Small repair shops, school workshops and home users need a bench vise with an anvil pad that turns on its base. It holds work for filing, sawing and drilling, and takes light hammering. Many will fit it where an older vise stood, so the bolt holes and the bench edge are given. It lives indoors among filings, oil and some damp, and is greased now and then at best. Overload must show first in a small, cheap part, not as a broken casting.

We expect to sell 10,000 a year. We are a hand-tool maker with our own machine shop, paint line and assembly benches. Within reach are iron and aluminium foundries, drop forges, press shops, welders, bar and tube stockists, heat treaters, platers, plastics moulders, and spring and fastener suppliers.

| Need | Target or limit |
|---|---|
| Jaw width | 125 mm, the trade size |
| Opening | at least 110 mm |
| Depth from jaw top to anything below the work | at least 45 mm |
| Grip at 250 N hand pull, any opening | at least 8 kN; stays when the hand lets go |
| Wide open to shut | at most 50 turns |
| Pull on any hand lever | 250 N without damage |
| Swivel | full circle, locked at any angle without tools |
| Side pull at the jaws, swivel locked with 100 N of hand force | 300 N at any opening; 500 N nearly shut |
| Anvil pad | at least 70 x 55 mm; 2 kN standing load |
| Bench bolts | three M10 on a 137 mm circle: left, right and behind |
| Bench edge | 65 mm in front of that circle's centre |
| Room behind that centre, vise facing front | 160 mm |
| Jaw top above bench | at most 165 mm |
| Mass | at most 9.5 kg |
| Works cost | about 80 dollars |

# The design

**What 8 kN does between jaw top and screw**

The work is gripped near the top of the jaws, but the screw must run lower, under 45 mm of free throat. I put the screw 70 mm above the bench and the middle of the gripping faces at 140 mm. Every kilonewton of grip then tips the moving jaw with 70 N m. That couple, more than the grip itself, sizes the castings.

I consider two round guide bars with the screw between them. At 11 kN, which a full pull turns out to give, the couple is 773 N m. Two 25 mm steel bars would see about 250 MPa. They would weigh more per length than a cast slide, have under a third of its stiffness, and leave the screw open to filings. So the front jaw gets a cast slide, an inverted U that covers the screw and runs through a tunnel in the body.

The slide is 41 mm wide, with 6.5 mm walls and 8 mm of roof. Its weakest section has a modulus of about 5,600 mm³, so 773 N m gives 137 MPa, with more locally in the throat's corner. Grey iron leaves too little there for a tool that is also hammered, and thickening it eats the mass limit. Body, front jaw, nut and clamp ring are ductile iron EN-GJS-500-7, which yields at 320 MPa. The grip does not load the base, which stays in cheaper grey iron.

A shelf reaches 50 mm forward from the rear jaw's plate seat. With the jaws 125 mm apart, the slide bears on the shelf's front end and its tail lifts against the tunnel roof, 103 mm further back. The pair of forces is 11 × 70 / 103 = 7.5 kN. Without the shelf the distance would be about 54 mm and the forces nearly double. A raised strip, 43 mm wide in a 43.3 mm tunnel, guides the slide sideways, so only the strip and sole need milling. Height play is also 0.3 mm.

**Screw, nut and handle**

Fifty turns rules out a 2 mm pitch, which needs 55 even for 110 mm. Tr14 x 3 needs 42 for 125 mm. Its lead angle is 4.4°, against a friction angle near 7° when greased, so the grip stays.

The sliding handle puts the middle of its knob 118.5 mm from the axis: 250 N gives 29.6 N m. With greased friction of 0.12, thread and shoulder together need 2.3 N m per kilonewton, so the screw pulls 12.7 kN. Slide friction takes about a seventh, which leaves 11 kN of grip. The 10.5 mm core then carries 147 MPa of tension. A Tr12 core, 8.5 mm, would yield before the handle folds.

A rolling thrust bearing would add grip, but it costs dollars and dislikes filings. The cost aim decides for a plain hardened washer under the screw's shoulder.

The nut has to reach the screw through the slide's open underside, so it is a separate piece standing on the tunnel floor. Holding 12.7 kN by bolt friction at 0.15 would take 85 kN of clamping, far beyond an M10 bolt. Instead a 19.8 mm peg under the nut sits in a 20 mm socket and takes the pull directly. The bolt tightens on the peg's end and leaves 0.2 mm of lift, so the nut lines itself up with the screw.

The screw is cold-drawn C45 and the handle 11.1 mm mild steel. At 250 N the handle sees about 200 MPa against 235. It starts to yield at 35 N m and folds at 59 N m. I estimate that the screw yields near 63.

On opening, a spring of 15.7 N/mm, compressed 6 mm, pulls the jaw after the screw with 94 N.

**Turning and locking**

A side pull of 300 N with the jaws wide open acts 179 mm from the swivel axis: 54 N m. A centre bolt would sit under the slide, out of reach of a hand, so I use two M8 lock screws, 42 mm either side of the axis, each with its own small sliding handle. They lift a clamp ring inside the base.

With 100 N at 38 mm, each screw pulls about 2.4 kN. A flat ring and the foot's seat would together hold about 48 N m at an oily friction of 0.1, which is too little. A ring with a 20° cone presses 2.3 times as hard even after friction, and the total becomes 78 N m. Twenty degrees is well above the friction angle, so the cone lets go. Half a turn of the locks drops the ring 0.6 mm.

With nothing but the lock screws to carry the ring, the vise would lift off its base and could fall once both were wound right out. So two flanged steel hangers, 41 mm before and behind the axis, reach up through the ring and are screwed to the body. With the locks out, the ring drops 1.2 mm onto their 13 mm flanges and still holds the base. The lock screws then turn free, so 250 N on their handles puts no load on the hangers.

**Making ten thousand**

The four large shapes are sand cast, with 1 to 2° of draft and 2 mm of stock on most machined faces. Body and front jaw are cast on their sides, parted on the middle plane, round a tunnel core and a channel core. The body's tunnel runs straight through so that it can be broached, and foot, pad and plate seat are milled true to it. Base and ring are cast flat and turned. The nut is cast solid, then milled, drilled and tapped.

The screw is turned from 13/16 in bar. Main handle and lock screws are cold headed; lock handles are cut from drawn rod. Hangers are turned from 13 mm bar. Jaw plates are sawn from C45 flat bar, serrated, hardened to 48 HRC and ground. The four large castings are painted, with working faces masked; the nut is only oiled. Lead screw, lock screws, hangers and handles are zinc plated. The spring is coiled from 2.5 mm wire.

Jaw screws, hanger screws, nut bolt, washers and clip are bought standard parts. The hardened thrust washer is bought too.

**Putting it together**

The main handle goes through the screw, and its second knob is upset. With its plate on, the front jaw takes thrust washer and screw; then spring, washer and clip go on inside the slide, the clip from below. The body gets its plate, then the nut from behind and its bolt from below. The slide enters and the screw is wound in. With the vise on its side, base and clamp ring go on, the hangers are screwed to the body, the lock screws are run in, and their handles are fitted and pinched.

**Against the brief**

- **Jaws:** width met, 125 mm. Opening met, 125 mm with the nut's full thread engaged. Throat met, 53.5 mm.
- **Grip:** met by calculation when greased, 11 kN wide open; to be tested. Dry, I expect only 6.5 kN, a miss, so the grease matters. Before release I ask the buyer: will that do, or is a rolling thrust bearing, with a shorter, thinner handle, worth its dollars? The thrust face also depends on the grease: 88 MPa at a screw pull of 12.7 kN.
- **Turns:** met, 42. Self-locking is met by the angles above.
- **250 N on any lever:** met by calculation, but for the base. The highest stress is about 310 MPa, in the drawn C45 lock handles, which yield above 500. With 250 N on both locks, the cone spreads the grey-iron base with some 25 kN, most of it near the two screws. That stress is still to be worked out, and the base's rim thickened if it is too high.
- **Swivel:** full circle and hand locking met. Holding is calculated at 78 N m against 54 wide open and 31 nearly shut; to be tested.
- **Pad:** met, about 82 x 65 mm. With 2 kN on its side edge, 11.5 mm out from the wall, the 14 mm thick overhang sees some 25 MPa even if only 28 mm of its length helps. Hammering is to be tested.
- **Fit:** bolt circle met, with 11 mm holes. Room behind met, 139 mm. Height met, 148 mm to the plate tops. Facing front, the handle turns 112 mm or more ahead of the swivel axis, clear of the bench edge.
- **Mass:** met, 8.3 kg.
- **Cost:** not costed. The grey-iron base, plain thrust washer, bar-stock plates and standard fasteners serve it. Supplier prices and shop times have yet to be added up against the 80 dollars.
- **Damp and filings:** not shown. The slide covers the screw, and paint and zinc protect most parts, but guides, pad and jaw plates are bare and rely on grease or oil. A trial in damp and filings, with little grease, must show whether they need a lasting coating.
- **Overload:** missed by estimate, and to be tested. I estimate that the shelf's root starts to yield locally at about 14 kN, or 38 N m, only just after the handle. The handle folds only at 59 N m, near 22 kN, and later if its bar is stronger than 235 MPa. Above about 250 MPa the screw would yield first, so the bar's yield must be capped below that, or the screw made stronger. So before release the shelf's root must be strengthened to hold more than 22 kN, at some cost in mass. The slide, by then at some 275 MPa and more in the throat's corner, must be checked against its 320.

Some weak spots remain. Turned well away from the bench edge, the main handle strikes the bench and must be worked over the top, half a turn at a time. The lock handles also need sliding back after each half turn. There is no opening stop: some ten turns past 125 mm the screw leaves the nut, and the jaw can fall on a foot. Before release the screw needs a few millimetres more length and a stop behind the nut that stands 250 N on the handle. The stop must pass over the nut's foot: caught on the foot's end, 30 mm behind the thread, it would hold the opening to about 98 mm. The lock screws can still be wound right out and mislaid, though the hangers then keep the vise on its base. The model still lacks the stronger shelf root, and the longer screw and its stop. The nut bolt's 28 mm recess suits only a socket spanner.

design.py (build123d, millimetres) builds the pieces and their assembly, and ends with product, the parts list, where each made piece names the folder of its shop programs. Its other words: bodies: what moves as one, the first standing still; joins: how the copies of a body hold; joints: a tree, each at 0 in the pose drawn; after: joints that move first; holds_by: the pair that keeps a setting, or hand, or load; stops: copies that meet at the end of a range; couples: gears, screws, belts and cables; springs: their two ends; order: each copy with the way it comes from, and how far; show: about six seconds of the product at work; stands: false if it is held, hung or bolted down; mounted: what a wall, door or bench holds; set: formed after fitting; comes_out: pulls right out; edge: stands at a table's edge; carries: the load of its use; yearly: how many are made in a year; spec: the ratings, loads, sizes and flows of such a product.

FILE: design.py
"""Swivel-base bench vise with anvil, 125 mm."""
from math import radians, tan

from build123d import *


# Sand castings: draft, machining stock, and the radii of edges, inner corners and blends
DRAFT, STOCK, CRISP_R, EDGE_R, ROOT_R, BLEND_R = 1, 2, 1, 1.5, 2, 3

# Base and clamp ring
BASE_R, BASE_TOP_R, BASE_H, RIM_H = 58, 51.5, 19, 12
EAR_AT, EAR_R, EAR_H, EAR_BLEND, EAR_HOLE = 68.5, 12.5, 11, 14, 11  # ISO 273 holes for M10 bench bolts
EAR_ANGLES = (0, 90, 180)
LIP_R, LEAD_IN, CONE = 48.5, 0.5, 20
RING_R, RING_BORE_R, RING_Z, RING_TOP, BOSS_R = 51, 31, 1.5, 14, 17
SHOULDER_Z, SWIVEL_PLAY = 15, 0.2

# Both jaws: y runs from the plate's seat away from the work, z up from the bench
JAW_W, BAR_TOP, BAR_TOP_T, BAR_T, LEDGE, LEDGE_Z = 125, 146.5, 12, 13, 8, 132.5
CREST, NECK_R = (15.5, 138), 42  # the neck's curved back, from where it leaves the bar
CHEEK, CHEEK_R = ((55, BAR_T), (18, 40)), 110
FLARE_TOP, FLARE_R, FLARE_BLEND = 126, 47, 15
THROAT_Z, THROAT_R = 108, 16
PLATE_T, PLATE_H, PLATE_HEEL, PLATE_EDGE = 9.3, 15.5, 1.2, 0.6
TOOTH_PITCH, TOOTH_ANGLE, TOOTH_DEPTH, TOOTH_COUNT = 8.5, 30, 0.5, 18
JAW_SCREW_D, JAW_SCREW_X, PLATE_HOLE = 5, 33, 5.5
SINK_D, SINK_DEPTH = 2.24 * JAW_SCREW_D, 0.8  # ISO 10642 head, sunk below the roots of the teeth
JAW_SCREW_L, JAW_TAP_L, JAW_DRILL_D, JAW_DRILL_L, KEY_AF, KEY_DEPTH = 16, 10, 4.2, 12.5, 3, 2

# Body
AXIS_Y, FOOT_R, FOOT_TOP = 44.5, 52.5, 35.5
WALL_X, WALL_Z, FRONT_Y, FRONT_R = 29.5, 30.5, 0, 320
NAPE_Y, WALL_TOP = 34.5, 110  # the valley between jaw and anvil
RIB_X, RIB_W, RIB_RISE, BACK_Y, KNEE_Z, BRACKET_Y = 33.5, 17, 5, 75.5, 71, 103
BEAD_X, BEAD_R, BEAD_PATH = 29, 7.5, ((12, 30), (13, 60), (19.5, 97.5))
ANVIL_W, ANVIL_Y, ANVIL_L, ANVIL_Z, ANVIL_TOP, ANVIL_R = 82, 42.5, 67, 101, 115, 2.5
SHELF_W, SHELF_Y, SHELF_Z, SHELF_SWEEP, SHELF_BLEND = 49, -50, 46.5, 14, 10
SHELF_UNDER = ((5, 20.5), (-44.5, 33.5), (SHELF_Y, 38))
FLOOR_W, FLOOR_Z, SLIDE_PLAY, TUNNEL_R = 28, 44, 0.3, 1.5

# Front jaw with its slide
SLIDE_W, SLIDE_Z, SLIDE_TOP, TAIL_Y, TAIL_LEAN = 41, 47, 94.5, -202, 5
STRIP_W, STRIP_Z, STRIP_Y = 43, 82, -17
FACE_Y, SPOT_D, SOLE_EDGE = 37.5, 25, 0.5
BROW = ((FACE_Y, 97), (43, 90), (FACE_Y, 85))  # the ridge over the screw's head
CHANNEL_W, CHANNEL_Y, BORE_D = 28, 22, 14.5

# Lead screw, nut, spring and handle
SCREW_Z, HEAD_D, HEAD_L, HEAD_EDGE, THRUST_EDGE = 70, 13 / 16 * IN, 31.5, 0.5, 0.2
HANDLE_AT, HANDLE_HOLE, HANDLE_MOUTH = 18.5, 11.5, 14
HANDLE_D, HANDLE_L, KNOB_L, KNOB_NECK_D, KNOB_D, KNOB_END_D = 7 / 16 * IN, 143, 10, 12.4, 14, 13
SCREW_D, PITCH, FLANK, ROOT_GAP, ROOT_W = 14, 3, 15, 0.25, 1  # ISO 2904 Tr14 x 3, 7H/7e
SCREW_L, SHANK_L, SCREW_TIP = 217, 54, 2
GROOVE_D, GROOVE_W, CLIP_D, CLIP_T, CLIP_GAP = 12, 1.35, 23, 1.3, 10.45  # DIN 6799
WASHER_D, WASHER_BORE, WASHER_T = 24, 15, 2.5  # ISO 7092
SPRING_D, SPRING_WIRE, SPRING_COILS, SPRING_L, SPRING_FREE = 21, 2.5, 4, 22, 28
NUT_D, NUT_L, NUT_MOUTH, NUT_FRONT, NUT_TAIL, NUT_FOOT_H = 24, 30, 15, 42, 18, 17
PEG_HOLE, PEG_PLAY, SOCKET_D, SOCKET_Z = 20, 0.2, 28, 33  # the nut's peg takes the screw's pull
BOLT_D, BOLT_L, BOLT_AF, BOLT_HEAD_L, BOLT_HOLE = 10, 30, 16, 6.4, 10.5  # ISO 4017
KEEPER_D, KEEPER_T = 25, 4  # DIN 7349 washer on the peg's end

# Swivel locks
LOCK_X, LOCK_Z, LOCK_HEAD_D, LOCK_HEAD_L, LOCK_EDGE_R = 42, 33.5, 13.5, 20, 1.5
COLLAR_D, COLLAR_L, LOCK_SEAT_D = 11.5, 3, 12.5
LOCK_D, LOCK_PITCH, LOCK_L, LOCK_PLAIN, LOCK_TIP = 8, 1.25, 32, 18, 0.8  # M8
LOCK_HOLE, LOCK_PLAY = 9, 0.2  # the plain shanks key the ring to the body
HANGER_AT, HANGER_L, HANGER_D, HANGER_T, HANGER_NECK_D = 41, 10.5, 13, 3, 8  # they hold the ring when the locks are out
HANGER_DROP, HANGER_HOLE, HANGER_ROOM_D = 1.2, 8.8, 14
TOMMY_D, TOMMY_L, TOMMY_AT, TOMMY_HOLE, TOMMY_MOUTH = IN / 4, 50, 12, 6.8, 8.5
PINCH_L, PINCH_W, PINCH_T, PINCH_RAMP = 3.5, 8, 4.2, 1

GAP, OPENING, BASE_TURN, HANDLE_LEAN, HANDLE_DROP, LOCK_TURN, UNLOCK = 9, 125, -43, 33, 6, 2, 180
LOCK_SWING = {"left": 182, "right": 188}  # until the slid handle meets the body

UP, DOWN = (Align.CENTER, Align.CENTER, Align.MIN), (Align.CENTER, Align.CENTER, Align.MAX)
PLATE_Z = LEDGE_Z + PLATE_H / 2
SHOULDER_R = LIP_R - SWIVEL_PLAY
RECESS_R = LIP_R + RING_TOP * tan(radians(CONE))
CONE_Z = RING_TOP - (RING_R - LIP_R) / tan(radians(CONE))
ROOT_D, NUT_BORE = SCREW_D - PITCH - 2 * ROOT_GAP, SCREW_D - PITCH
PEG_D, PEG_Z = PEG_HOLE - PEG_PLAY, SOCKET_Z - PEG_PLAY
LOCK_SHANK_D = LOCK_HOLE - LOCK_PLAY
HANGER_Z = SHOULDER_Z - HANGER_L
DRILL_POINT = 0.3 * JAW_DRILL_D
SPOT_Y = FACE_Y - WASHER_T
SPRING_AT = FACE_Y - CHANNEL_Y
CLIP_AT = SPRING_AT + SPRING_L + WASHER_T + CLIP_T
SEAT_Y = -AXIS_Y - 2 * PLATE_T - GAP
HEAD_Y = SEAT_Y - FACE_Y


def drawn(outline, reach):
    """One half of a cast feature: its side outline, drawn out with draft from the parting at x = 0."""
    with BuildPart() as half:
        extrude(outline, reach, dir=(1, 0, 0))
        draft(half.faces().filter_by(Axis.X, reverse=True), Plane.YZ, DRAFT)
    return half.part


def rounded(half):
    """The same half, with the edges round its outer side rounded."""
    with BuildPart() as soft:
        add(half)
        fillet(soft.faces().filter_by(lambda face: face.normal_at().X > 0.1).edges(), EDGE_R)
    return soft.part


def new_corners(half):
    """The edges that the last feature left, but for those on the parting."""
    return half.edges(Select.NEW).filter_by(lambda edge: edge.center().X > 0.01)


def bar_line():
    """Side outline of a jaw's bar as cast, from the throat over the top to the crest."""
    return Polyline((-LEDGE, THROAT_Z + THROAT_R), (-LEDGE, LEDGE_Z + STOCK), (-STOCK, LEDGE_Z + STOCK),
                    (-STOCK, BAR_TOP), (BAR_TOP_T, BAR_TOP), CREST)


def jaw_half(outline, side):
    """Half a jaw: a trunk that reaches to x = side and flares out to the bar."""
    end = JAW_W / 2 + 1
    with BuildSketch(Plane.YZ) as view:
        make_face(outline.edges())
        fillet(view.vertices().filter_by(lambda v: v.X > 1 - LEDGE and v.Y > STRIP_Z), BLEND_R)
    with BuildPart() as jaw:
        add(drawn(view.sketch, JAW_W / 2))
        with BuildSketch(Plane.XZ) as flare:
            with Locations((end, 0)):
                SlotOverall(2 * FLARE_TOP, 2 * FLARE_R, rotation=90)
            split(bisect_by=Plane.YZ.offset(side))
            fillet(flare.vertices().group_by(Axis.X)[0], FLARE_BLEND)
        extrude(amount=2 * TAIL_Y, both=True, mode=Mode.SUBTRACT)
        add(rounded(jaw.part), mode=Mode.REPLACE)
        with BuildSketch() as cheek:
            with BuildLine():
                arc = RadiusArc(*CHEEK, -CHEEK_R)
                back = PolarLine(arc @ 0, BAR_T, -DRAFT)
                Polyline(back @ 1, (end, (arc @ 1).Y), arc @ 1)
            make_face()
            fillet(cheek.vertices().sort_by(Axis.Y)[1], BLEND_R)
            split(bisect_by=Plane.YZ.offset(side))
        extrude(amount=BAR_TOP + 1, mode=Mode.SUBTRACT)
        fillet(new_corners(jaw).sort_by(SortBy.LENGTH)[-2:], CRISP_R)
    return jaw.part


def plate_seat():
    """What is cut from a jaw for its plate: the step and two tapped holes."""
    with BuildPart() as seat:
        with Locations((0, -LEDGE, LEDGE_Z)):
            Box(2 * JAW_W, 2 * LEDGE, PLATE_H, align=UP)
        with Locations(Pos(Z=PLATE_Z) * Rot(X=90)), PolarLocations(JAW_SCREW_X, 2):
            Cylinder(JAW_SCREW_D / 2, JAW_TAP_L, align=DOWN)
            Cylinder(JAW_DRILL_D / 2, JAW_DRILL_L - DRILL_POINT, align=DOWN)
            with Locations(Pos(Z=-JAW_DRILL_L)):
                Cone(0, JAW_DRILL_D / 2, DRILL_POINT, align=UP)
    return seat.part


def tunnel_section():
    """The body's tunnel, with the nut's floor between two rails."""
    with BuildSketch() as section:
        with Locations((0, SLIDE_Z)):
            Rectangle(STRIP_W + SLIDE_PLAY, SLIDE_TOP + SLIDE_PLAY - SLIDE_Z, align=(Align.CENTER, Align.MIN))
            fillet(section.vertices().group_by(Axis.Y)[0], TUNNEL_R)
            Rectangle(FLOOR_W, 2 * (SLIDE_Z - FLOOR_Z))
    return section.sketch


def channel():
    """The slide's cored room for screw and nut, open below and behind."""
    with BuildPart() as room:
        with BuildSketch(Plane.XZ.offset(-CHANNEL_Y)):
            SlotCenterToCenter(2 * SCREW_Z, CHANNEL_W, rotation=90)
        extrude(amount=-2 * TAIL_Y)
        fillet(room.faces().sort_by(Axis.Y)[-1].edges(), BLEND_R)
    return room.part


def thread_groove():
    """One right-handed turn of the trapezoidal groove."""
    root, mouth = ROOT_D / 2, SCREW_D / 2 + ROOT_GAP
    mouth_w = ROOT_W + 2 * (mouth - root) * tan(radians(FLANK))
    with BuildPart() as groove:
        with BuildLine():
            Helix(PITCH, PITCH, root)
        with BuildSketch(Plane.XZ):
            Polygon((root, -ROOT_W / 2), (mouth, -mouth_w / 2), (mouth, mouth_w / 2), (root, ROOT_W / 2), align=None)
        sweep(is_frenet=True)
    return groove.part


def cross_hole_mouths(z, across):
    """Where a handle's hole leaves a round head."""
    return [Pos(Z=z) * Rot(X=angle) * Pos(Z=across / 2) for angle in (-90, 90)]


def base_casting():
    with BuildPart() as base:
        with BuildSketch(Plane.XY.offset(-STOCK)) as ears:
            Circle(BASE_R - CRISP_R / 2)
            with Locations([Rot(Z=angle) * Pos(EAR_AT / 2, 0) for angle in EAR_ANGLES]):
                SlotCenterToCenter(EAR_AT, 2 * EAR_R)
            fillet(ears.vertices().filter_by(lambda v: Vector(v).length < BASE_R), EAR_BLEND)
        extrude(amount=EAR_H + STOCK)
        draft(base.faces().filter_by(Axis.Z, reverse=True), Plane.XY, DRAFT)
        fillet(base.edges().group_by(Axis.Z)[-1], CRISP_R)
        Hole(LIP_R)
        with BuildSketch(Plane.XZ) as ring:
            hole, top, slope = LIP_R - STOCK, BASE_H + STOCK, tan(radians(DRAFT))
            Polygon((hole - 2 * slope * top, -STOCK), (BASE_R + slope * (RIM_H + STOCK), -STOCK), (BASE_R, RIM_H),
                    (BASE_TOP_R, top), (hole, top), align=None)
            fillet(ring.vertices().sort_by(Axis.X)[-2], EDGE_R)
        revolve()
    return base.part


def make_base():
    with BuildPart() as base:
        add(base_casting())
        Cylinder(2 * BASE_R, BASE_H, align=UP, mode=Mode.INTERSECT)
        with Locations(Rot(X=180)):
            CounterSinkHole(LIP_R, RECESS_R, counter_sink_angle=2 * CONE)
        with Locations(Pos(Z=BASE_H)):
            CounterSinkHole(LIP_R, LIP_R + LEAD_IN, counter_sink_angle=90)
        with Locations([Rot(Z=angle) * Pos(EAR_AT, 0) for angle in EAR_ANGLES]):
            Hole(EAR_HOLE / 2)
    return base.part


def clamp_ring_casting():
    with BuildPart() as ring:
        with BuildSketch(Plane.XY.offset(RING_Z - STOCK)) as plan:
            Circle(RING_R + STOCK)
            Circle(RING_BORE_R, mode=Mode.SUBTRACT)
            with PolarLocations(LOCK_X, 2):
                Circle(BOSS_R)
            Circle(RING_R + STOCK, mode=Mode.INTERSECT)
            fillet(plan.vertices().filter_by(lambda v: abs(v.Y) > 1 and Vector(v).length < LOCK_X), 2 * BLEND_R)
        extrude(amount=RING_TOP - RING_Z + 2 * STOCK)
        draft(ring.faces().filter_by(GeomType.CYLINDER), Plane.XY, 2 * DRAFT)
    return ring.part


def make_clamp_ring():
    with BuildPart() as ring:
        add(clamp_ring_casting())
        with BuildSketch(Plane.XZ):
            Polygon((0, RING_Z), (RING_R, RING_Z), (RING_R, CONE_Z), (LIP_R, RING_TOP), (0, RING_TOP), align=None)
        revolve(mode=Mode.INTERSECT)
        with PolarLocations(LOCK_X, 2):
            Hole(LOCK_D / 2)
        with PolarLocations(HANGER_AT, 2, 90):
            Hole(HANGER_HOLE / 2)
            Cylinder(HANGER_ROOM_D / 2, HANGER_Z + HANGER_T + HANGER_DROP, align=UP, mode=Mode.SUBTRACT)
    return ring.part


def body_casting():
    back = [(BRACKET_Y, WALL_TOP), (BACK_Y, KNEE_Z), (BACK_Y, WALL_Z)]
    with BuildLine() as trunk:
        bar = bar_line()
        neck = RadiusArc(CREST, (NAPE_Y, WALL_TOP), NECK_R)
        shelf = Polyline(neck @ 1, *back, *SHELF_UNDER, (SHELF_Y, SHELF_Z), (FRONT_Y, SHELF_Z))
        front = RadiusArc(shelf @ 1, (THROAT_R - LEDGE, THROAT_Z), FRONT_R)
        RadiusArc(front @ 1, bar @ 0, -THROAT_R)
    with BuildSketch() as side:  # the walls sweep out into the shelf, which takes the slide's tipping load
        make_face(trunk.edges())
        fillet(side.vertices().sort_by_distance(shelf @ 1)[0], SHELF_SWEEP)
    with BuildSketch(Plane.YZ) as rib:  # up the back of each wall
        Polygon(*back, (BACK_Y - RIB_W, WALL_Z), (BACK_Y - RIB_W, KNEE_Z + RIB_RISE), (BRACKET_Y - RIB_W, WALL_TOP), align=None)
        fillet(rib.vertices().filter_by_position(Axis.Y, FOOT_TOP, ANVIL_Z), BLEND_R)
    with BuildSketch(Plane.YZ) as anvil:
        with Locations((ANVIL_Y, ANVIL_Z)):
            RectangleRounded(ANVIL_L, ANVIL_TOP + STOCK - ANVIL_Z, ANVIL_R, align=Align.MIN)
    with BuildSketch(Plane.YZ) as foot:
        with Locations((AXIS_Y, WALL_Z)):
            Rectangle(2 * BASE_R, 2 * (FOOT_TOP - WALL_Z))
    with BuildSketch(Plane.XZ.offset(-FRONT_Y)) as rails:  # a raised pad for the broach
        with Locations((0, SLIDE_Z)):
            Trapezoid(SLIDE_W - 2 * SOLE_EDGE + 2 * STOCK, 2 * STOCK, 45)
    with BuildPart() as sole:  # the foot's lower part
        with Locations((0, AXIS_Y, WALL_Z)):
            Cylinder(FOOT_R, WALL_Z - SHOULDER_Z + STOCK, align=DOWN)
        split(bisect_by=Plane.YZ)
        draft(sole.faces().sort_by(Axis.Z)[0], Plane.YZ, DRAFT)
    with BuildPart() as bead:  # up the front of each wall
        with BuildLine(Plane.YZ.offset(BEAD_X)) as spine:
            ThreePointArc(*BEAD_PATH)
        tip = Plane(spine.line @ 1, x_dir=(-1, 0, 0), z_dir=spine.line % 1)
        with BuildSketch(tip):
            Circle(BEAD_R)
        sweep(is_frenet=True)
        with Locations(tip):
            Sphere(BEAD_R, arc_size1=0, align=UP)
    with BuildPart() as body:
        add(jaw_half(side.sketch, WALL_X))
        add([rounded(drawn(rib.sketch, RIB_X)), rounded(drawn(anvil.sketch, ANVIL_W / 2)), bead.part, drawn(foot.sketch, BASE_R)])
        fillet(new_corners(body).filter_by(lambda edge: edge.center().Z > WALL_Z + 1), BLEND_R)
        with BuildSketch(Plane((0, AXIS_Y, 0))) as plan:  # the foot's round rim runs on into the shelf's side
            Circle(2 * FOOT_R)
            Circle(FOOT_R, mode=Mode.SUBTRACT)
            Rectangle(SHELF_W, AXIS_Y - SHELF_Y + 1, align=(Align.CENTER, Align.MAX), mode=Mode.SUBTRACT)
            fillet(plan.vertices().group_by(Axis.Y)[1], SHELF_BLEND)
        extrude(amount=KNEE_Z, mode=Mode.SUBTRACT)
        fillet(new_corners(body), CRISP_R)
        add(sole.part)
        mirror(about=Plane.YZ)
        extrude(rails.sketch, FRONT_Y - SHELF_Y - CRISP_R)
    return body.part


def make_body():
    with BuildPart() as body:
        add(body_casting())
        add(plate_seat(), mode=Mode.SUBTRACT)
        extrude(Plane.XZ * tunnel_section(), BRACKET_Y, both=True, mode=Mode.SUBTRACT)
        with Locations((0, ANVIL_Y + ANVIL_L / 2, ANVIL_TOP)):  # the anvil's face
            Box(JAW_W, ANVIL_L + STOCK, 2 * STOCK, align=UP, mode=Mode.SUBTRACT)
        split(bisect_by=Plane.XY.offset(SHOULDER_Z))
        with BuildSketch(Plane((0, AXIS_Y, BASE_H))):  # the shoulder that centres it in the base
            Circle(BASE_R)
            Circle(SHOULDER_R, mode=Mode.SUBTRACT)
        extrude(amount=-BASE_H, mode=Mode.SUBTRACT)
        with Locations(Pos(0, AXIS_Y) * Rot(X=180)):
            CounterBoreHole(PEG_HOLE / 2, SOCKET_D / 2, SOCKET_Z, SLIDE_Z)
        with Locations((0, AXIS_Y, LOCK_Z)), PolarLocations(LOCK_X, 2):
            Cylinder(LOCK_HOLE / 2, LOCK_Z, align=DOWN, mode=Mode.SUBTRACT)
            Cylinder(LOCK_SEAT_D / 2, STOCK, align=UP, mode=Mode.SUBTRACT)
        with Locations((0, AXIS_Y, SHOULDER_Z)), PolarLocations(HANGER_AT, 2, 90):  # tapped like the plate seats
            Cylinder(JAW_SCREW_D / 2, JAW_TAP_L, align=UP, mode=Mode.SUBTRACT)
            Cylinder(JAW_DRILL_D / 2, JAW_DRILL_L, align=UP, mode=Mode.SUBTRACT)
    return body.part


def front_jaw_casting():
    sole, deck, top = SLIDE_Z - STOCK, THROAT_Z - THROAT_R, SLIDE_TOP + STOCK

    def tail(z):
        return TAIL_Y + (z - SLIDE_Z) * tan(radians(TAIL_LEAN)), z

    with BuildLine() as trunk:
        bar = bar_line()
        RadiusArc(CREST, BROW[0], NECK_R)
        slide = Polyline(*BROW, (FACE_Y, sole), tail(sole), tail(deck), (-LEDGE, deck))
        ThreePointArc(slide @ 1, (THROAT_R - LEDGE, THROAT_Z), bar @ 0)
    with BuildSketch(Plane.YZ) as strip:  # the raised guide along the slide
        Polygon(tail(top), tail(STRIP_Z), (STRIP_Y, STRIP_Z), (STRIP_Y, top), align=None)
    with BuildPart() as jaw:
        add(jaw_half(trunk.line, SLIDE_W / 2))
        add(drawn(strip.sketch, STRIP_W / 2 + STOCK))
        fillet(new_corners(jaw), ROOT_R)
        mirror(about=Plane.YZ)
    return jaw.part


def make_front_jaw():
    with BuildPart() as jaw:
        add(front_jaw_casting())
        add([channel(), plate_seat()], mode=Mode.SUBTRACT)
        with BuildSketch(Plane.XZ):  # the sole and its chamfers
            with Locations((0, SLIDE_Z)):
                Trapezoid(SLIDE_W - 2 * SOLE_EDGE + 2 * JAW_W, JAW_W, 135, align=(Align.CENTER, Align.MIN))
        extrude(amount=2 * TAIL_Y, both=True, mode=Mode.INTERSECT)
        with BuildSketch(Plane.XZ.offset(-STRIP_Y - ROOT_R)):  # the guide's top and sides
            Rectangle(2 * STRIP_W, 2 * THROAT_Z)
            Rectangle(STRIP_W, 2 * SLIDE_TOP, mode=Mode.SUBTRACT)
        extrude(amount=-TAIL_Y, mode=Mode.SUBTRACT)
        with Locations(Pos(0, FACE_Y, SCREW_Z) * Rot(X=-90)):
            CounterBoreHole(BORE_D / 2, SPOT_D / 2, WASHER_T, FACE_Y)
    return jaw.part


def make_jaw_plate():
    """The gripping face is z = 0."""
    with BuildPart() as groove:
        with BuildSketch(Plane.YZ):
            RegularPolygon(TOOTH_DEPTH, 4)
        extrude(amount=2 * PLATE_H, both=True)
    with BuildPart() as plate:
        Box(JAW_W, PLATE_H, PLATE_T, align=DOWN)
        chamfer(plate.edges().filter_by(Axis.Z).group_by(Axis.Y)[-1], PLATE_EDGE)
        chamfer(plate.edges().group_by(Axis.Z)[0].sort_by(Axis.Y)[0], PLATE_HEEL)
        for angle in TOOTH_ANGLE, -TOOTH_ANGLE:
            with GridLocations(TOOTH_PITCH, 0, TOOTH_COUNT, 1):
                add(groove.part, rotation=(0, 0, angle), mode=Mode.SUBTRACT)
        with PolarLocations(JAW_SCREW_X, 2):
            CounterSinkHole(PLATE_HOLE / 2, SINK_D / 2 + SINK_DEPTH, counter_sink_angle=90)
    return plate.part

def make_lead_screw():
    """The head's shoulder is z = 0. The thread runs out in the full shank."""
    with BuildPart() as screw:
        with BuildSketch(Plane.XZ) as profile:
            Rectangle(HEAD_D / 2, HEAD_L, align=Align.MIN)
            Rectangle(SCREW_D / 2, SCREW_L, align=(Align.MIN, Align.MAX))
            with Locations((GROOVE_D / 2, -CLIP_AT)):
                Rectangle(SCREW_D, GROOVE_W, align=Align.MIN, mode=Mode.SUBTRACT)
            for z, edge in (HEAD_L, HEAD_EDGE), (0, THRUST_EDGE), (-SCREW_L, SCREW_TIP):
                chamfer(profile.vertices().sort_by_distance((HEAD_D, z))[0], edge)
        revolve()
        with Locations([(0, 0, -z) for z in range(SHANK_L + PITCH, SCREW_L + 2 * PITCH, PITCH)]):
            add(thread_groove(), mode=Mode.SUBTRACT)
        with Locations(cross_hole_mouths(HANDLE_AT, HEAD_D)):
            CounterSinkHole(HANDLE_HOLE / 2, HANDLE_MOUTH / 2, HEAD_D / 2, 90)
    return screw.part


def main_nut_casting():
    with BuildSketch(Plane.YZ) as side:
        with Locations((FLOOR_Z - SCREW_Z - STOCK, NUT_FRONT)):
            Rectangle(NUT_FOOT_H + STOCK, NUT_FRONT + NUT_TAIL, align=(Align.MIN, Align.MAX))
            Rectangle(2 * NUT_D, NUT_L, align=(Align.MIN, Align.MAX))
        with Locations((PEG_Z - SCREW_Z - STOCK, 0)):
            Rectangle(NUT_FOOT_H, PEG_HOLE + 2 * STOCK, align=(Align.MIN, Align.CENTER))
        fillet(side.vertices(), ROOT_R)
    with BuildPart() as nut:
        add(drawn(side.sketch, NUT_D))
        mirror(about=Plane.YZ)
        with BuildSketch():
            Circle(NUT_D / 2)
            Rectangle(NUT_D, 2 * NUT_D, align=(Align.CENTER, Align.MAX))
        extrude(amount=NUT_FRONT, both=True, mode=Mode.INTERSECT)
    return nut.part

def make_main_nut():
    """The tapped barrel lies along z, the foot toward -y, and the peg at z = 0."""
    with BuildPart() as nut:
        add(main_nut_casting())
        split(bisect_by=Plane.ZX.offset(FLOOR_Z - SCREW_Z))
        with Locations(Plane.XZ.offset(SCREW_Z - PEG_Z)):
            Cylinder(PEG_D / 2, FLOOR_Z - PEG_Z, align=DOWN)
            CounterBoreHole(BOLT_D / 2, BOLT_HOLE / 2, FLOOR_Z - PEG_Z)
        with Locations(Pos(Z=NUT_FRONT)):
            CounterSinkHole(SCREW_D / 2, NUT_MOUTH / 2, counter_sink_angle=90)
    return nut.part


def make_main_handle():
    end, neck = HANDLE_L / 2, HANDLE_L / 2 - KNOB_L
    with BuildPart() as handle:
        with BuildSketch(Plane.XZ) as profile:
            with BuildLine():
                knob = ThreePointArc((KNOB_NECK_D / 2, neck), (KNOB_D / 2, end - KNOB_L / 2), (KNOB_END_D / 2, end))
                Polyline(knob @ 1, (0, end), (0, 0), (HANDLE_D / 2, 0), (HANDLE_D / 2, neck), knob @ 0)
            make_face()
            fillet(profile.vertices().sort_by(Axis.X)[-1], CRISP_R)
            mirror(about=Plane.XZ)
        revolve()
    return handle.part


def make_lock_screw():
    with BuildPart() as screw:
        with Locations((0, 0, COLLAR_L)):
            Cylinder(LOCK_HEAD_D / 2, LOCK_HEAD_L - COLLAR_L, align=UP)
        fillet(screw.edges().filter_by(GeomType.CIRCLE), LOCK_EDGE_R)
        Cylinder(COLLAR_D / 2, TOMMY_AT, align=UP)
        Cylinder(LOCK_SHANK_D / 2, LOCK_PLAIN - 1.5 * LOCK_PITCH, align=DOWN)
        chamfer(screw.edges().sort_by(Axis.Z)[0], (LOCK_SHANK_D - LOCK_D) / 2)
        Cylinder(LOCK_D / 2, LOCK_L, align=DOWN)
        chamfer(screw.edges().sort_by(Axis.Z)[0], LOCK_TIP)
        with Locations(cross_hole_mouths(TOMMY_AT, LOCK_HEAD_D)):
            CounterSinkHole(TOMMY_HOLE / 2, TOMMY_MOUTH / 2, LOCK_HEAD_D / 2, 90)
    return screw.part


def make_lock_handle():
    """A rod whose ends spread where they are pinched flat."""
    end, flat = TOMMY_L / 2, TOMMY_L / 2 - PINCH_L
    neck = (TOMMY_D / 2, flat - PINCH_RAMP)
    with BuildPart() as handle:
        with BuildSketch(Plane.XZ):
            Polygon((0, 0), (TOMMY_D / 2, 0), neck, (PINCH_W / 2, flat), (PINCH_W / 2, end), (0, end), align=None)
        revolve()
        with BuildSketch(Plane.XZ):
            Polygon((PINCH_T / 2, flat), (PINCH_W, flat - 2 * PINCH_T), (PINCH_W, end), (PINCH_T / 2, end), align=None)
            mirror(about=Plane.YZ)
        extrude(amount=PINCH_W, both=True, mode=Mode.SUBTRACT)
        fillet(handle.edges().group_by(Axis.Z)[-1], CRISP_R / 2)
        mirror(about=Plane.XY)
    return handle.part


def make_hanger():
    """The flange's outer face is z = 0."""
    with BuildPart() as hanger:
        Cylinder(HANGER_D / 2, HANGER_T, align=DOWN)
        Cylinder(HANGER_NECK_D / 2, HANGER_L, align=DOWN)
        CounterSinkHole(PLATE_HOLE / 2, SINK_D / 2, counter_sink_angle=90)
    return hanger.part


def make_spring():
    with BuildPart() as spring:
        Cylinder(SPRING_D / 2, SPRING_L, align=UP)
        Hole(SPRING_D / 2 - SPRING_WIRE)
    return spring.part


def make_washer():
    with BuildPart() as washer:
        Cylinder(WASHER_D / 2, WASHER_T, align=UP)
        Hole(WASHER_BORE / 2)
    return washer.part


def make_nut_washer():
    with BuildPart() as washer:
        Cylinder(KEEPER_D / 2, KEEPER_T, align=UP)
        Hole(BOLT_HOLE / 2)
    return washer.part


def make_retaining_clip():
    with BuildPart() as clip:
        with BuildSketch():
            Circle(CLIP_D / 2)
            Circle(GROOVE_D / 2, mode=Mode.SUBTRACT)
            Rectangle(CLIP_D, CLIP_GAP, align=(Align.MIN, Align.CENTER), mode=Mode.SUBTRACT)
        extrude(amount=CLIP_T)
    return clip.part


def make_jaw_screw():
    with BuildPart() as screw:
        Cone(JAW_SCREW_D / 2, SINK_D / 2, (SINK_D - JAW_SCREW_D) / 2, align=DOWN)
        Cylinder(JAW_SCREW_D / 2, JAW_SCREW_L, align=DOWN)
        with BuildSketch():
            RegularPolygon(KEY_AF / 2, 6, major_radius=False)
        extrude(amount=-KEY_DEPTH, mode=Mode.SUBTRACT)
    return screw.part


def make_nut_bolt():
    with BuildPart() as bolt:
        with BuildSketch():
            RegularPolygon(BOLT_AF / 2, 6, major_radius=False)
        extrude(amount=BOLT_HEAD_L)
        Cylinder(BOLT_D / 2, BOLT_L, align=DOWN)
    return bolt.part


if __name__ == "__main__":
    jaws = [Pos(0, -AXIS_Y), Pos(0, SEAT_Y) * Rot(Z=180)]
    plates = [jaw * Pos(0, -PLATE_T, PLATE_Z) * Rot(X=90) for jaw in jaws]
    spindle = Pos(0, HEAD_Y, SCREW_Z) * Rot(X=90) * Rot(Z=-HANDLE_LEAN)
    locks = [Pos(x, 0, LOCK_Z) * Rot(Z=LOCK_TURN) for x in (-LOCK_X, LOCK_X)]
    hangers = [Pos(0, y, HANGER_Z) * Rot(X=180) for y in (-HANGER_AT, HANGER_AT)]
    hanger, hanger_screw = make_hanger(), make_jaw_screw()
    jaw_plate, jaw_screw, lock_screw, lock_handle = make_jaw_plate(), make_jaw_screw(), make_lock_screw(), make_lock_handle()
    assembly = Compound(children=[
        Rot(Z=BASE_TURN) * make_base(),  # Base-1
        Location() * make_clamp_ring(),  # Clamp ring-1
        jaws[0] * make_body(),  # Body-1
        jaws[1] * make_front_jaw(),  # Front jaw-1
        *[place * jaw_plate for place in plates],  # Jaw plate
        *[place * Pos(x, 0, -SINK_DEPTH) * jaw_screw for place in plates for x in (-JAW_SCREW_X, JAW_SCREW_X)],  # Jaw screw
        Pos(Z=SCREW_Z) * Rot(X=90) * make_main_nut(),  # Main nut-1
        Pos(Z=PEG_Z - KEEPER_T) * make_nut_washer(),  # Nut washer-1
        Pos(Z=PEG_Z - KEEPER_T) * Rot(X=180) * make_nut_bolt(),  # Nut bolt-1
        *[place * hanger for place in hangers],  # Hanger
        *[place * hanger_screw for place in hangers],  # Hanger screw
        spindle * make_lead_screw(),  # Lead screw-1
        spindle * Pos(0, -HANDLE_DROP, HANDLE_AT) * Rot(X=90) * make_main_handle(),  # Main handle-1
        spindle * Pos(Z=-WASHER_T) * make_washer(),  # Thrust washer-1
        spindle * Pos(Z=-SPRING_AT - SPRING_L) * make_spring(),  # Spring-1
        spindle * Pos(Z=CLIP_T - CLIP_AT) * make_washer(),  # Washer-1
        spindle * Pos(Z=-CLIP_AT) * Rot(Z=90 + HANDLE_LEAN) * make_retaining_clip(),  # Retaining clip-1
        *[place * lock_screw for place in locks],  # Lock screw
        *[place * Pos(Z=TOMMY_AT) * Rot(X=90) * lock_handle for place in locks],  # Lock handle
    ])

HANDLE_WAY = Vector(0, 0, 1).rotate(Axis.Y, HANDLE_LEAN)
TOMMY_WAY = Vector(0, 1, 0).rotate(Axis.Z, LOCK_TURN)
HANDLE_RUN = (HANDLE_L - HEAD_D + HANDLE_MOUTH - KNOB_NECK_D) / 2 - KNOB_L
TOMMY_RUN = (TOMMY_L - LOCK_HEAD_D + TOMMY_MOUTH - TOMMY_HOLE) / 2 - PINCH_L - PINCH_RAMP * (PINCH_W - TOMMY_HOLE) / (PINCH_W - TOMMY_D)
SHUT, OPEN = -GAP / PITCH * 360, (OPENING - GAP) / PITCH * 360
GRIP, HAND = 8000, 250  # rated clamping force, and a hand's full pull, in N
SIDES = (("left", 1, -1), ("right", 2, 1))  # name, copy, sign of x
RING_DROP = LOCK_PITCH * UNLOCK / 360
SLID, LOOSE = {"left tommy": TOMMY_RUN, "right tommy": TOMMY_RUN}, {"left lock": UNLOCK, "right lock": UNLOCK}
IRON = {"material": "ductile iron", "finish": "black paint"}  # EN-GJS-500-7; anvil, guides and seats are masked and stay bright
STEEL = {"material": "steel C45", "finish": "zinc steel"}  # cold drawn

product = {
    "name": "Swivel-base bench vise, 125 mm",
    "yearly": 10000,
    "pieces": {
        "Base": {"folder": "base", "material": "cast iron", "finish": "black paint"},
        "Clamp ring": {"folder": "clamp_ring", **IRON, "threads": [
            {"male": False, "d": LOCK_D, "pitch": LOCK_PITCH, "from": [x, 0, RING_TOP], "to": [x, 0, RING_Z]} for x in (-LOCK_X, LOCK_X)]},
        "Body": {"folder": "body", **IRON},
        "Front jaw": {"folder": "front_jaw", **IRON},
        "Jaw plate": {"folder": "jaw_plate", "material": "steel C45", "finish": "steel"},
        "Main nut": {"folder": "main_nut", "material": "ductile iron", "finish": "cast iron", "threads": [
            {"male": False, "d": SCREW_D, "pitch": PITCH, "from": [0, 0, NUT_FRONT], "to": [0, 0, NUT_FRONT - NUT_L]}]},
        "Lead screw": {"folder": "lead_screw", **STEEL, "threads": [
            {"male": True, "d": SCREW_D, "pitch": PITCH, "from": [0, 0, -SHANK_L], "to": [0, 0, -SCREW_L]}]},
        # The mild-steel handle bends before the screw is overstrained
        "Main handle": {"folder": "main_handle", "material": "mild steel S235", "finish": "zinc steel", "set": True},
        "Lock screw": {"folder": "lock_screw", "material": "bolt steel 23MnB4", "finish": "zinc steel", "threads": [
            {"male": True, "d": LOCK_D, "pitch": LOCK_PITCH, "from": [0, 0, -LOCK_PLAIN], "to": [0, 0, -LOCK_L]}]},
        "Lock handle": {"folder": "lock_handle", **STEEL, "set": True},
        "Hanger": {"folder": "hanger", **STEEL},
        "Spring": {"folder": "spring", "material": "spring steel", "finish": "blackened steel"},
        "Jaw screw": {"bought": f"ISO10642 M{JAW_SCREW_D}x{JAW_SCREW_L} 10.9 with locking patch", "finish": "blackened steel"},
        "Hanger screw": {"bought": f"ISO10642 M{JAW_SCREW_D}x{JAW_SCREW_L} 10.9 with locking patch", "finish": "blackened steel"},
        "Nut bolt": {"bought": f"ISO4017 M{BOLT_D}x{BOLT_L} 8.8 with locking patch"},
        "Washer": {"bought": f"small washer ISO 7092 M{SCREW_D}", "material": "mild steel S235", "finish": "zinc steel"},
        "Nut washer": {"bought": f"thick washer DIN 7349 M{BOLT_D}", "material": "mild steel S235", "finish": "zinc steel"},
        "Thrust washer": {"bought": f"hardened thrust washer {WASHER_BORE}x{WASHER_D}x{WASHER_T}, 45 HRC, greased",
                          "material": "spring steel", "finish": "blackened steel"},
        "Retaining clip": {"bought": f"DIN6799 {GROOVE_D}", "material": "spring steel", "finish": "blackened steel"},
    },
    "bodies": {  # spring and washer float on the shank, and are listed with what they bear on
        "base": ["Base-1"],
        "clamp ring": ["Clamp ring-1"],
        "body": ["Body-1", "Jaw plate-1", "Jaw screw-1", "Jaw screw-2", "Main nut-1", "Nut washer-1", "Nut bolt-1",
                 "Hanger-1", "Hanger-2", "Hanger screw-1", "Hanger screw-2"],
        "front jaw": ["Front jaw-1", "Jaw plate-2", "Jaw screw-3", "Jaw screw-4", "Thrust washer-1", "Spring-1"],
        "lead screw": ["Lead screw-1", "Retaining clip-1", "Washer-1"],
        "main handle": ["Main handle-1"],
        **{f"{side} lock screw": [f"Lock screw-{n}"] for side, n, _ in SIDES},
        **{f"{side} lock handle": [f"Lock handle-{n}"] for side, n, _ in SIDES},
    },
    "joins": [["Retaining clip-1", "Lead screw-1", "snap"]],
    "joints": [
        {"name": "swivel", "type": "hinge", "on": "base", "moves": "body", "at": [0, 0, BASE_H], "axis": [0, 0, 1],
         "after": {**SLID, **LOOSE, "clamp": RING_DROP}, "holds_by": ["Clamp ring-1", "Base-1"]},
        # No opening stop: the range ends at the rated opening, and about ten turns later the screw leaves the nut
        {"name": "jaw", "type": "slide", "on": "body", "moves": "front jaw", "at": [0, 0, SCREW_Z], "axis": [0, -1, 0],
         "range": [-GAP, OPENING - GAP], "comes_out": True},
        # The spring's friction holds the idle handle; the self-locking thread holds the grip
        {"name": "screw", "type": "hinge", "on": "front jaw", "moves": "lead screw", "at": [0, HEAD_Y, SCREW_Z], "axis": [0, -1, 0],
         "range": [SHUT, OPEN], "holds_by": ["Washer-1", "Spring-1"]},
        {"name": "handle", "type": "slide", "on": "lead screw", "moves": "main handle", "at": [0, HEAD_Y - HANDLE_AT, SCREW_Z],
         "axis": HANDLE_WAY, "range": [HANDLE_DROP - HANDLE_RUN, HANDLE_DROP + HANDLE_RUN], "holds_by": "posed"},
        {"name": "clamp", "type": "slide", "on": "body", "moves": "clamp ring", "at": [0, 0, RING_TOP], "axis": [0, 0, -1],
         "range": [0, RING_DROP], "after": {**SLID, **LOOSE}},
        # Half a turn frees the swivel; with its handle slid back after each half turn, a lock winds right out
        *[{"name": f"{side} lock", "type": "screw", "on": "clamp ring", "moves": f"{side} lock screw", "at": [x * LOCK_X, 0, LOCK_Z],
           "axis": [0, 0, 1], "pitch": LOCK_PITCH, "range": [0, LOCK_SWING[side]], "after": SLID} for side, _, x in SIDES],
        *[{"name": f"{side} tommy", "type": "slide", "on": f"{side} lock screw", "moves": f"{side} lock handle",
           "at": [x * LOCK_X, 0, LOCK_Z + TOMMY_AT], "axis": TOMMY_WAY * -x, "range": [-TOMMY_RUN, TOMMY_RUN]} for side, _, x in SIDES],
    ],
    "couples": [{"follows": "jaw", "drive": "screw", "ratio": PITCH / 360, "between": ["Main nut-1", "Lead screw-1"]}],
    "stops": [
        {"joint": "jaw", "at": -GAP, "between": ["Jaw plate-2", "Jaw plate-1"]},
        {"joint": "clamp", "at": 0, "between": ["Clamp ring-1", "Base-1"]},
        {"joint": "clamp", "at": RING_DROP, "between": ["Lock screw-1", "Body-1"]},
        *[{"joint": "handle", "at": HANDLE_DROP + run, "between": ["Main handle-1", "Lead screw-1"]} for run in (-HANDLE_RUN, HANDLE_RUN)],
        *[{"joint": f"{side} lock", "at": LOCK_SWING[side], "between": [f"Lock handle-{n}", "Body-1"]} for side, n, _ in SIDES],
        *[{"joint": f"{side} tommy", "at": run, "between": [f"Lock handle-{n}", f"Lock screw-{n}"]}
          for side, n, _ in SIDES for run in (-TOMMY_RUN, TOMMY_RUN)],
    ],
    "springs": [{"copy": "Spring-1", "from": ["front jaw", [0, HEAD_Y + SPRING_AT, SCREW_Z]],
                 "to": ["lead screw", [0, HEAD_Y + SPRING_AT + SPRING_L, SCREW_Z]]}],
    "order": [  # thread, thrust washer and guides get lithium grease; the swivel's cone is oiled
        {"group": "spindle", "steps": [{"put": ["Lead screw-1"]}, {"put": ["Main handle-1"], "from": -HANDLE_WAY, "travel": 100}]},
        {"group": "slide", "steps": [
            {"put": ["Front jaw-1"]},
            {"put": ["Jaw plate-2"], "from": [0, 0, 1], "travel": 25},
            {"put": ["Jaw screw-3", "Jaw screw-4"], "from": [0, 1, 0], "travel": 30},
            {"put": ["Thrust washer-1"], "from": [0, -1, 0], "travel": 15},
            {"put": ["@spindle"], "from": [0, -1, 0], "travel": SCREW_L + 10},
            {"put": ["Spring-1"], "from": [0, 1, 0], "travel": 240},
            {"put": ["Washer-1"], "from": [0, 1, 0], "travel": 240},  # pressed past the groove by a slotted tube over the thread
            {"put": ["Retaining clip-1"], "from": [0, 0, -1], "travel": 45}]},
        {"put": ["Body-1"]},
        {"put": ["Jaw plate-1"], "from": [0, 0, 1], "travel": 25},
        {"put": ["Jaw screw-1", "Jaw screw-2"], "from": [0, -1, 0], "travel": 30},
        {"put": ["Main nut-1"], "path": [[0, 0, 12], [0, 120, 0]]},
        {"put": ["Nut washer-1"], "from": [0, 0, -1], "travel": 30},
        {"put": ["Nut bolt-1"], "from": [0, 0, -1], "travel": 50},  # comes tight on the peg, and leaves the nut free to align itself
        {"put": ["@slide"], "from": [0, -1, 0], "travel": 240},
        {"put": ["Base-1"], "from": [0, 0, -1], "travel": 30},  # with the vise on its side, so that the ring's holes are in sight
        {"put": ["Clamp ring-1"], "from": [0, 0, -1], "travel": 30},
        {"put": ["Hanger-1", "Hanger-2"], "from": [0, 0, -1], "travel": 30},
        {"put": ["Hanger screw-1", "Hanger screw-2"], "from": [0, 0, -1], "travel": 40},
        *[{"put": [f"Lock screw-{n}"], "path": [[0, 0, LOCK_L + 3], [x * 40, 0, 0]]} for _, n, x in SIDES],  # run in without their handles
        {"put": ["Lock handle-1", "Lock handle-2"], "from": TOMMY_WAY, "travel": 70},
    ],
    "show": [
        {"move": {"screw": 22 * 360}, "seconds": 2.5},
        {"move": SLID, "seconds": 0.3},
        {"move": {**LOOSE, "clamp": RING_DROP}, "seconds": 0.4},
        {"move": {"swivel": BASE_TURN}, "seconds": 0.8},
        {"move": {"left lock": 0, "right lock": 0, "clamp": 0}, "seconds": 0.4},
        {"move": {"screw": SHUT}, "seconds": 2.5},
    ],
    "carries": [{"on": ["Body-1"], "newtons": 2000}, {"on": ["Jaw plate-1", "Jaw plate-2"], "newtons": 500, "way": [1, 0, 0]}],
    "spec": {
        "work": [{"drive": "screw", "by": "arm", "out": "jaw", "travel": OPENING, "newtons": GRIP}],
        "loads": [{"joint": "jaw", "newtons": GRIP}, *[{"joint": joint, "newtons": HAND} for joint in ("screw", "left lock", "right lock")]],
        "mates": [["Base-1", f"PCD {2 * EAR_AT:g}"]],
        "size": [JAW_W, 270, 148],
        "grams": 8300,
    },
    "stands": False,
    "mounted": ["Base-1"],
    "edge": [0, -1, 65],
}
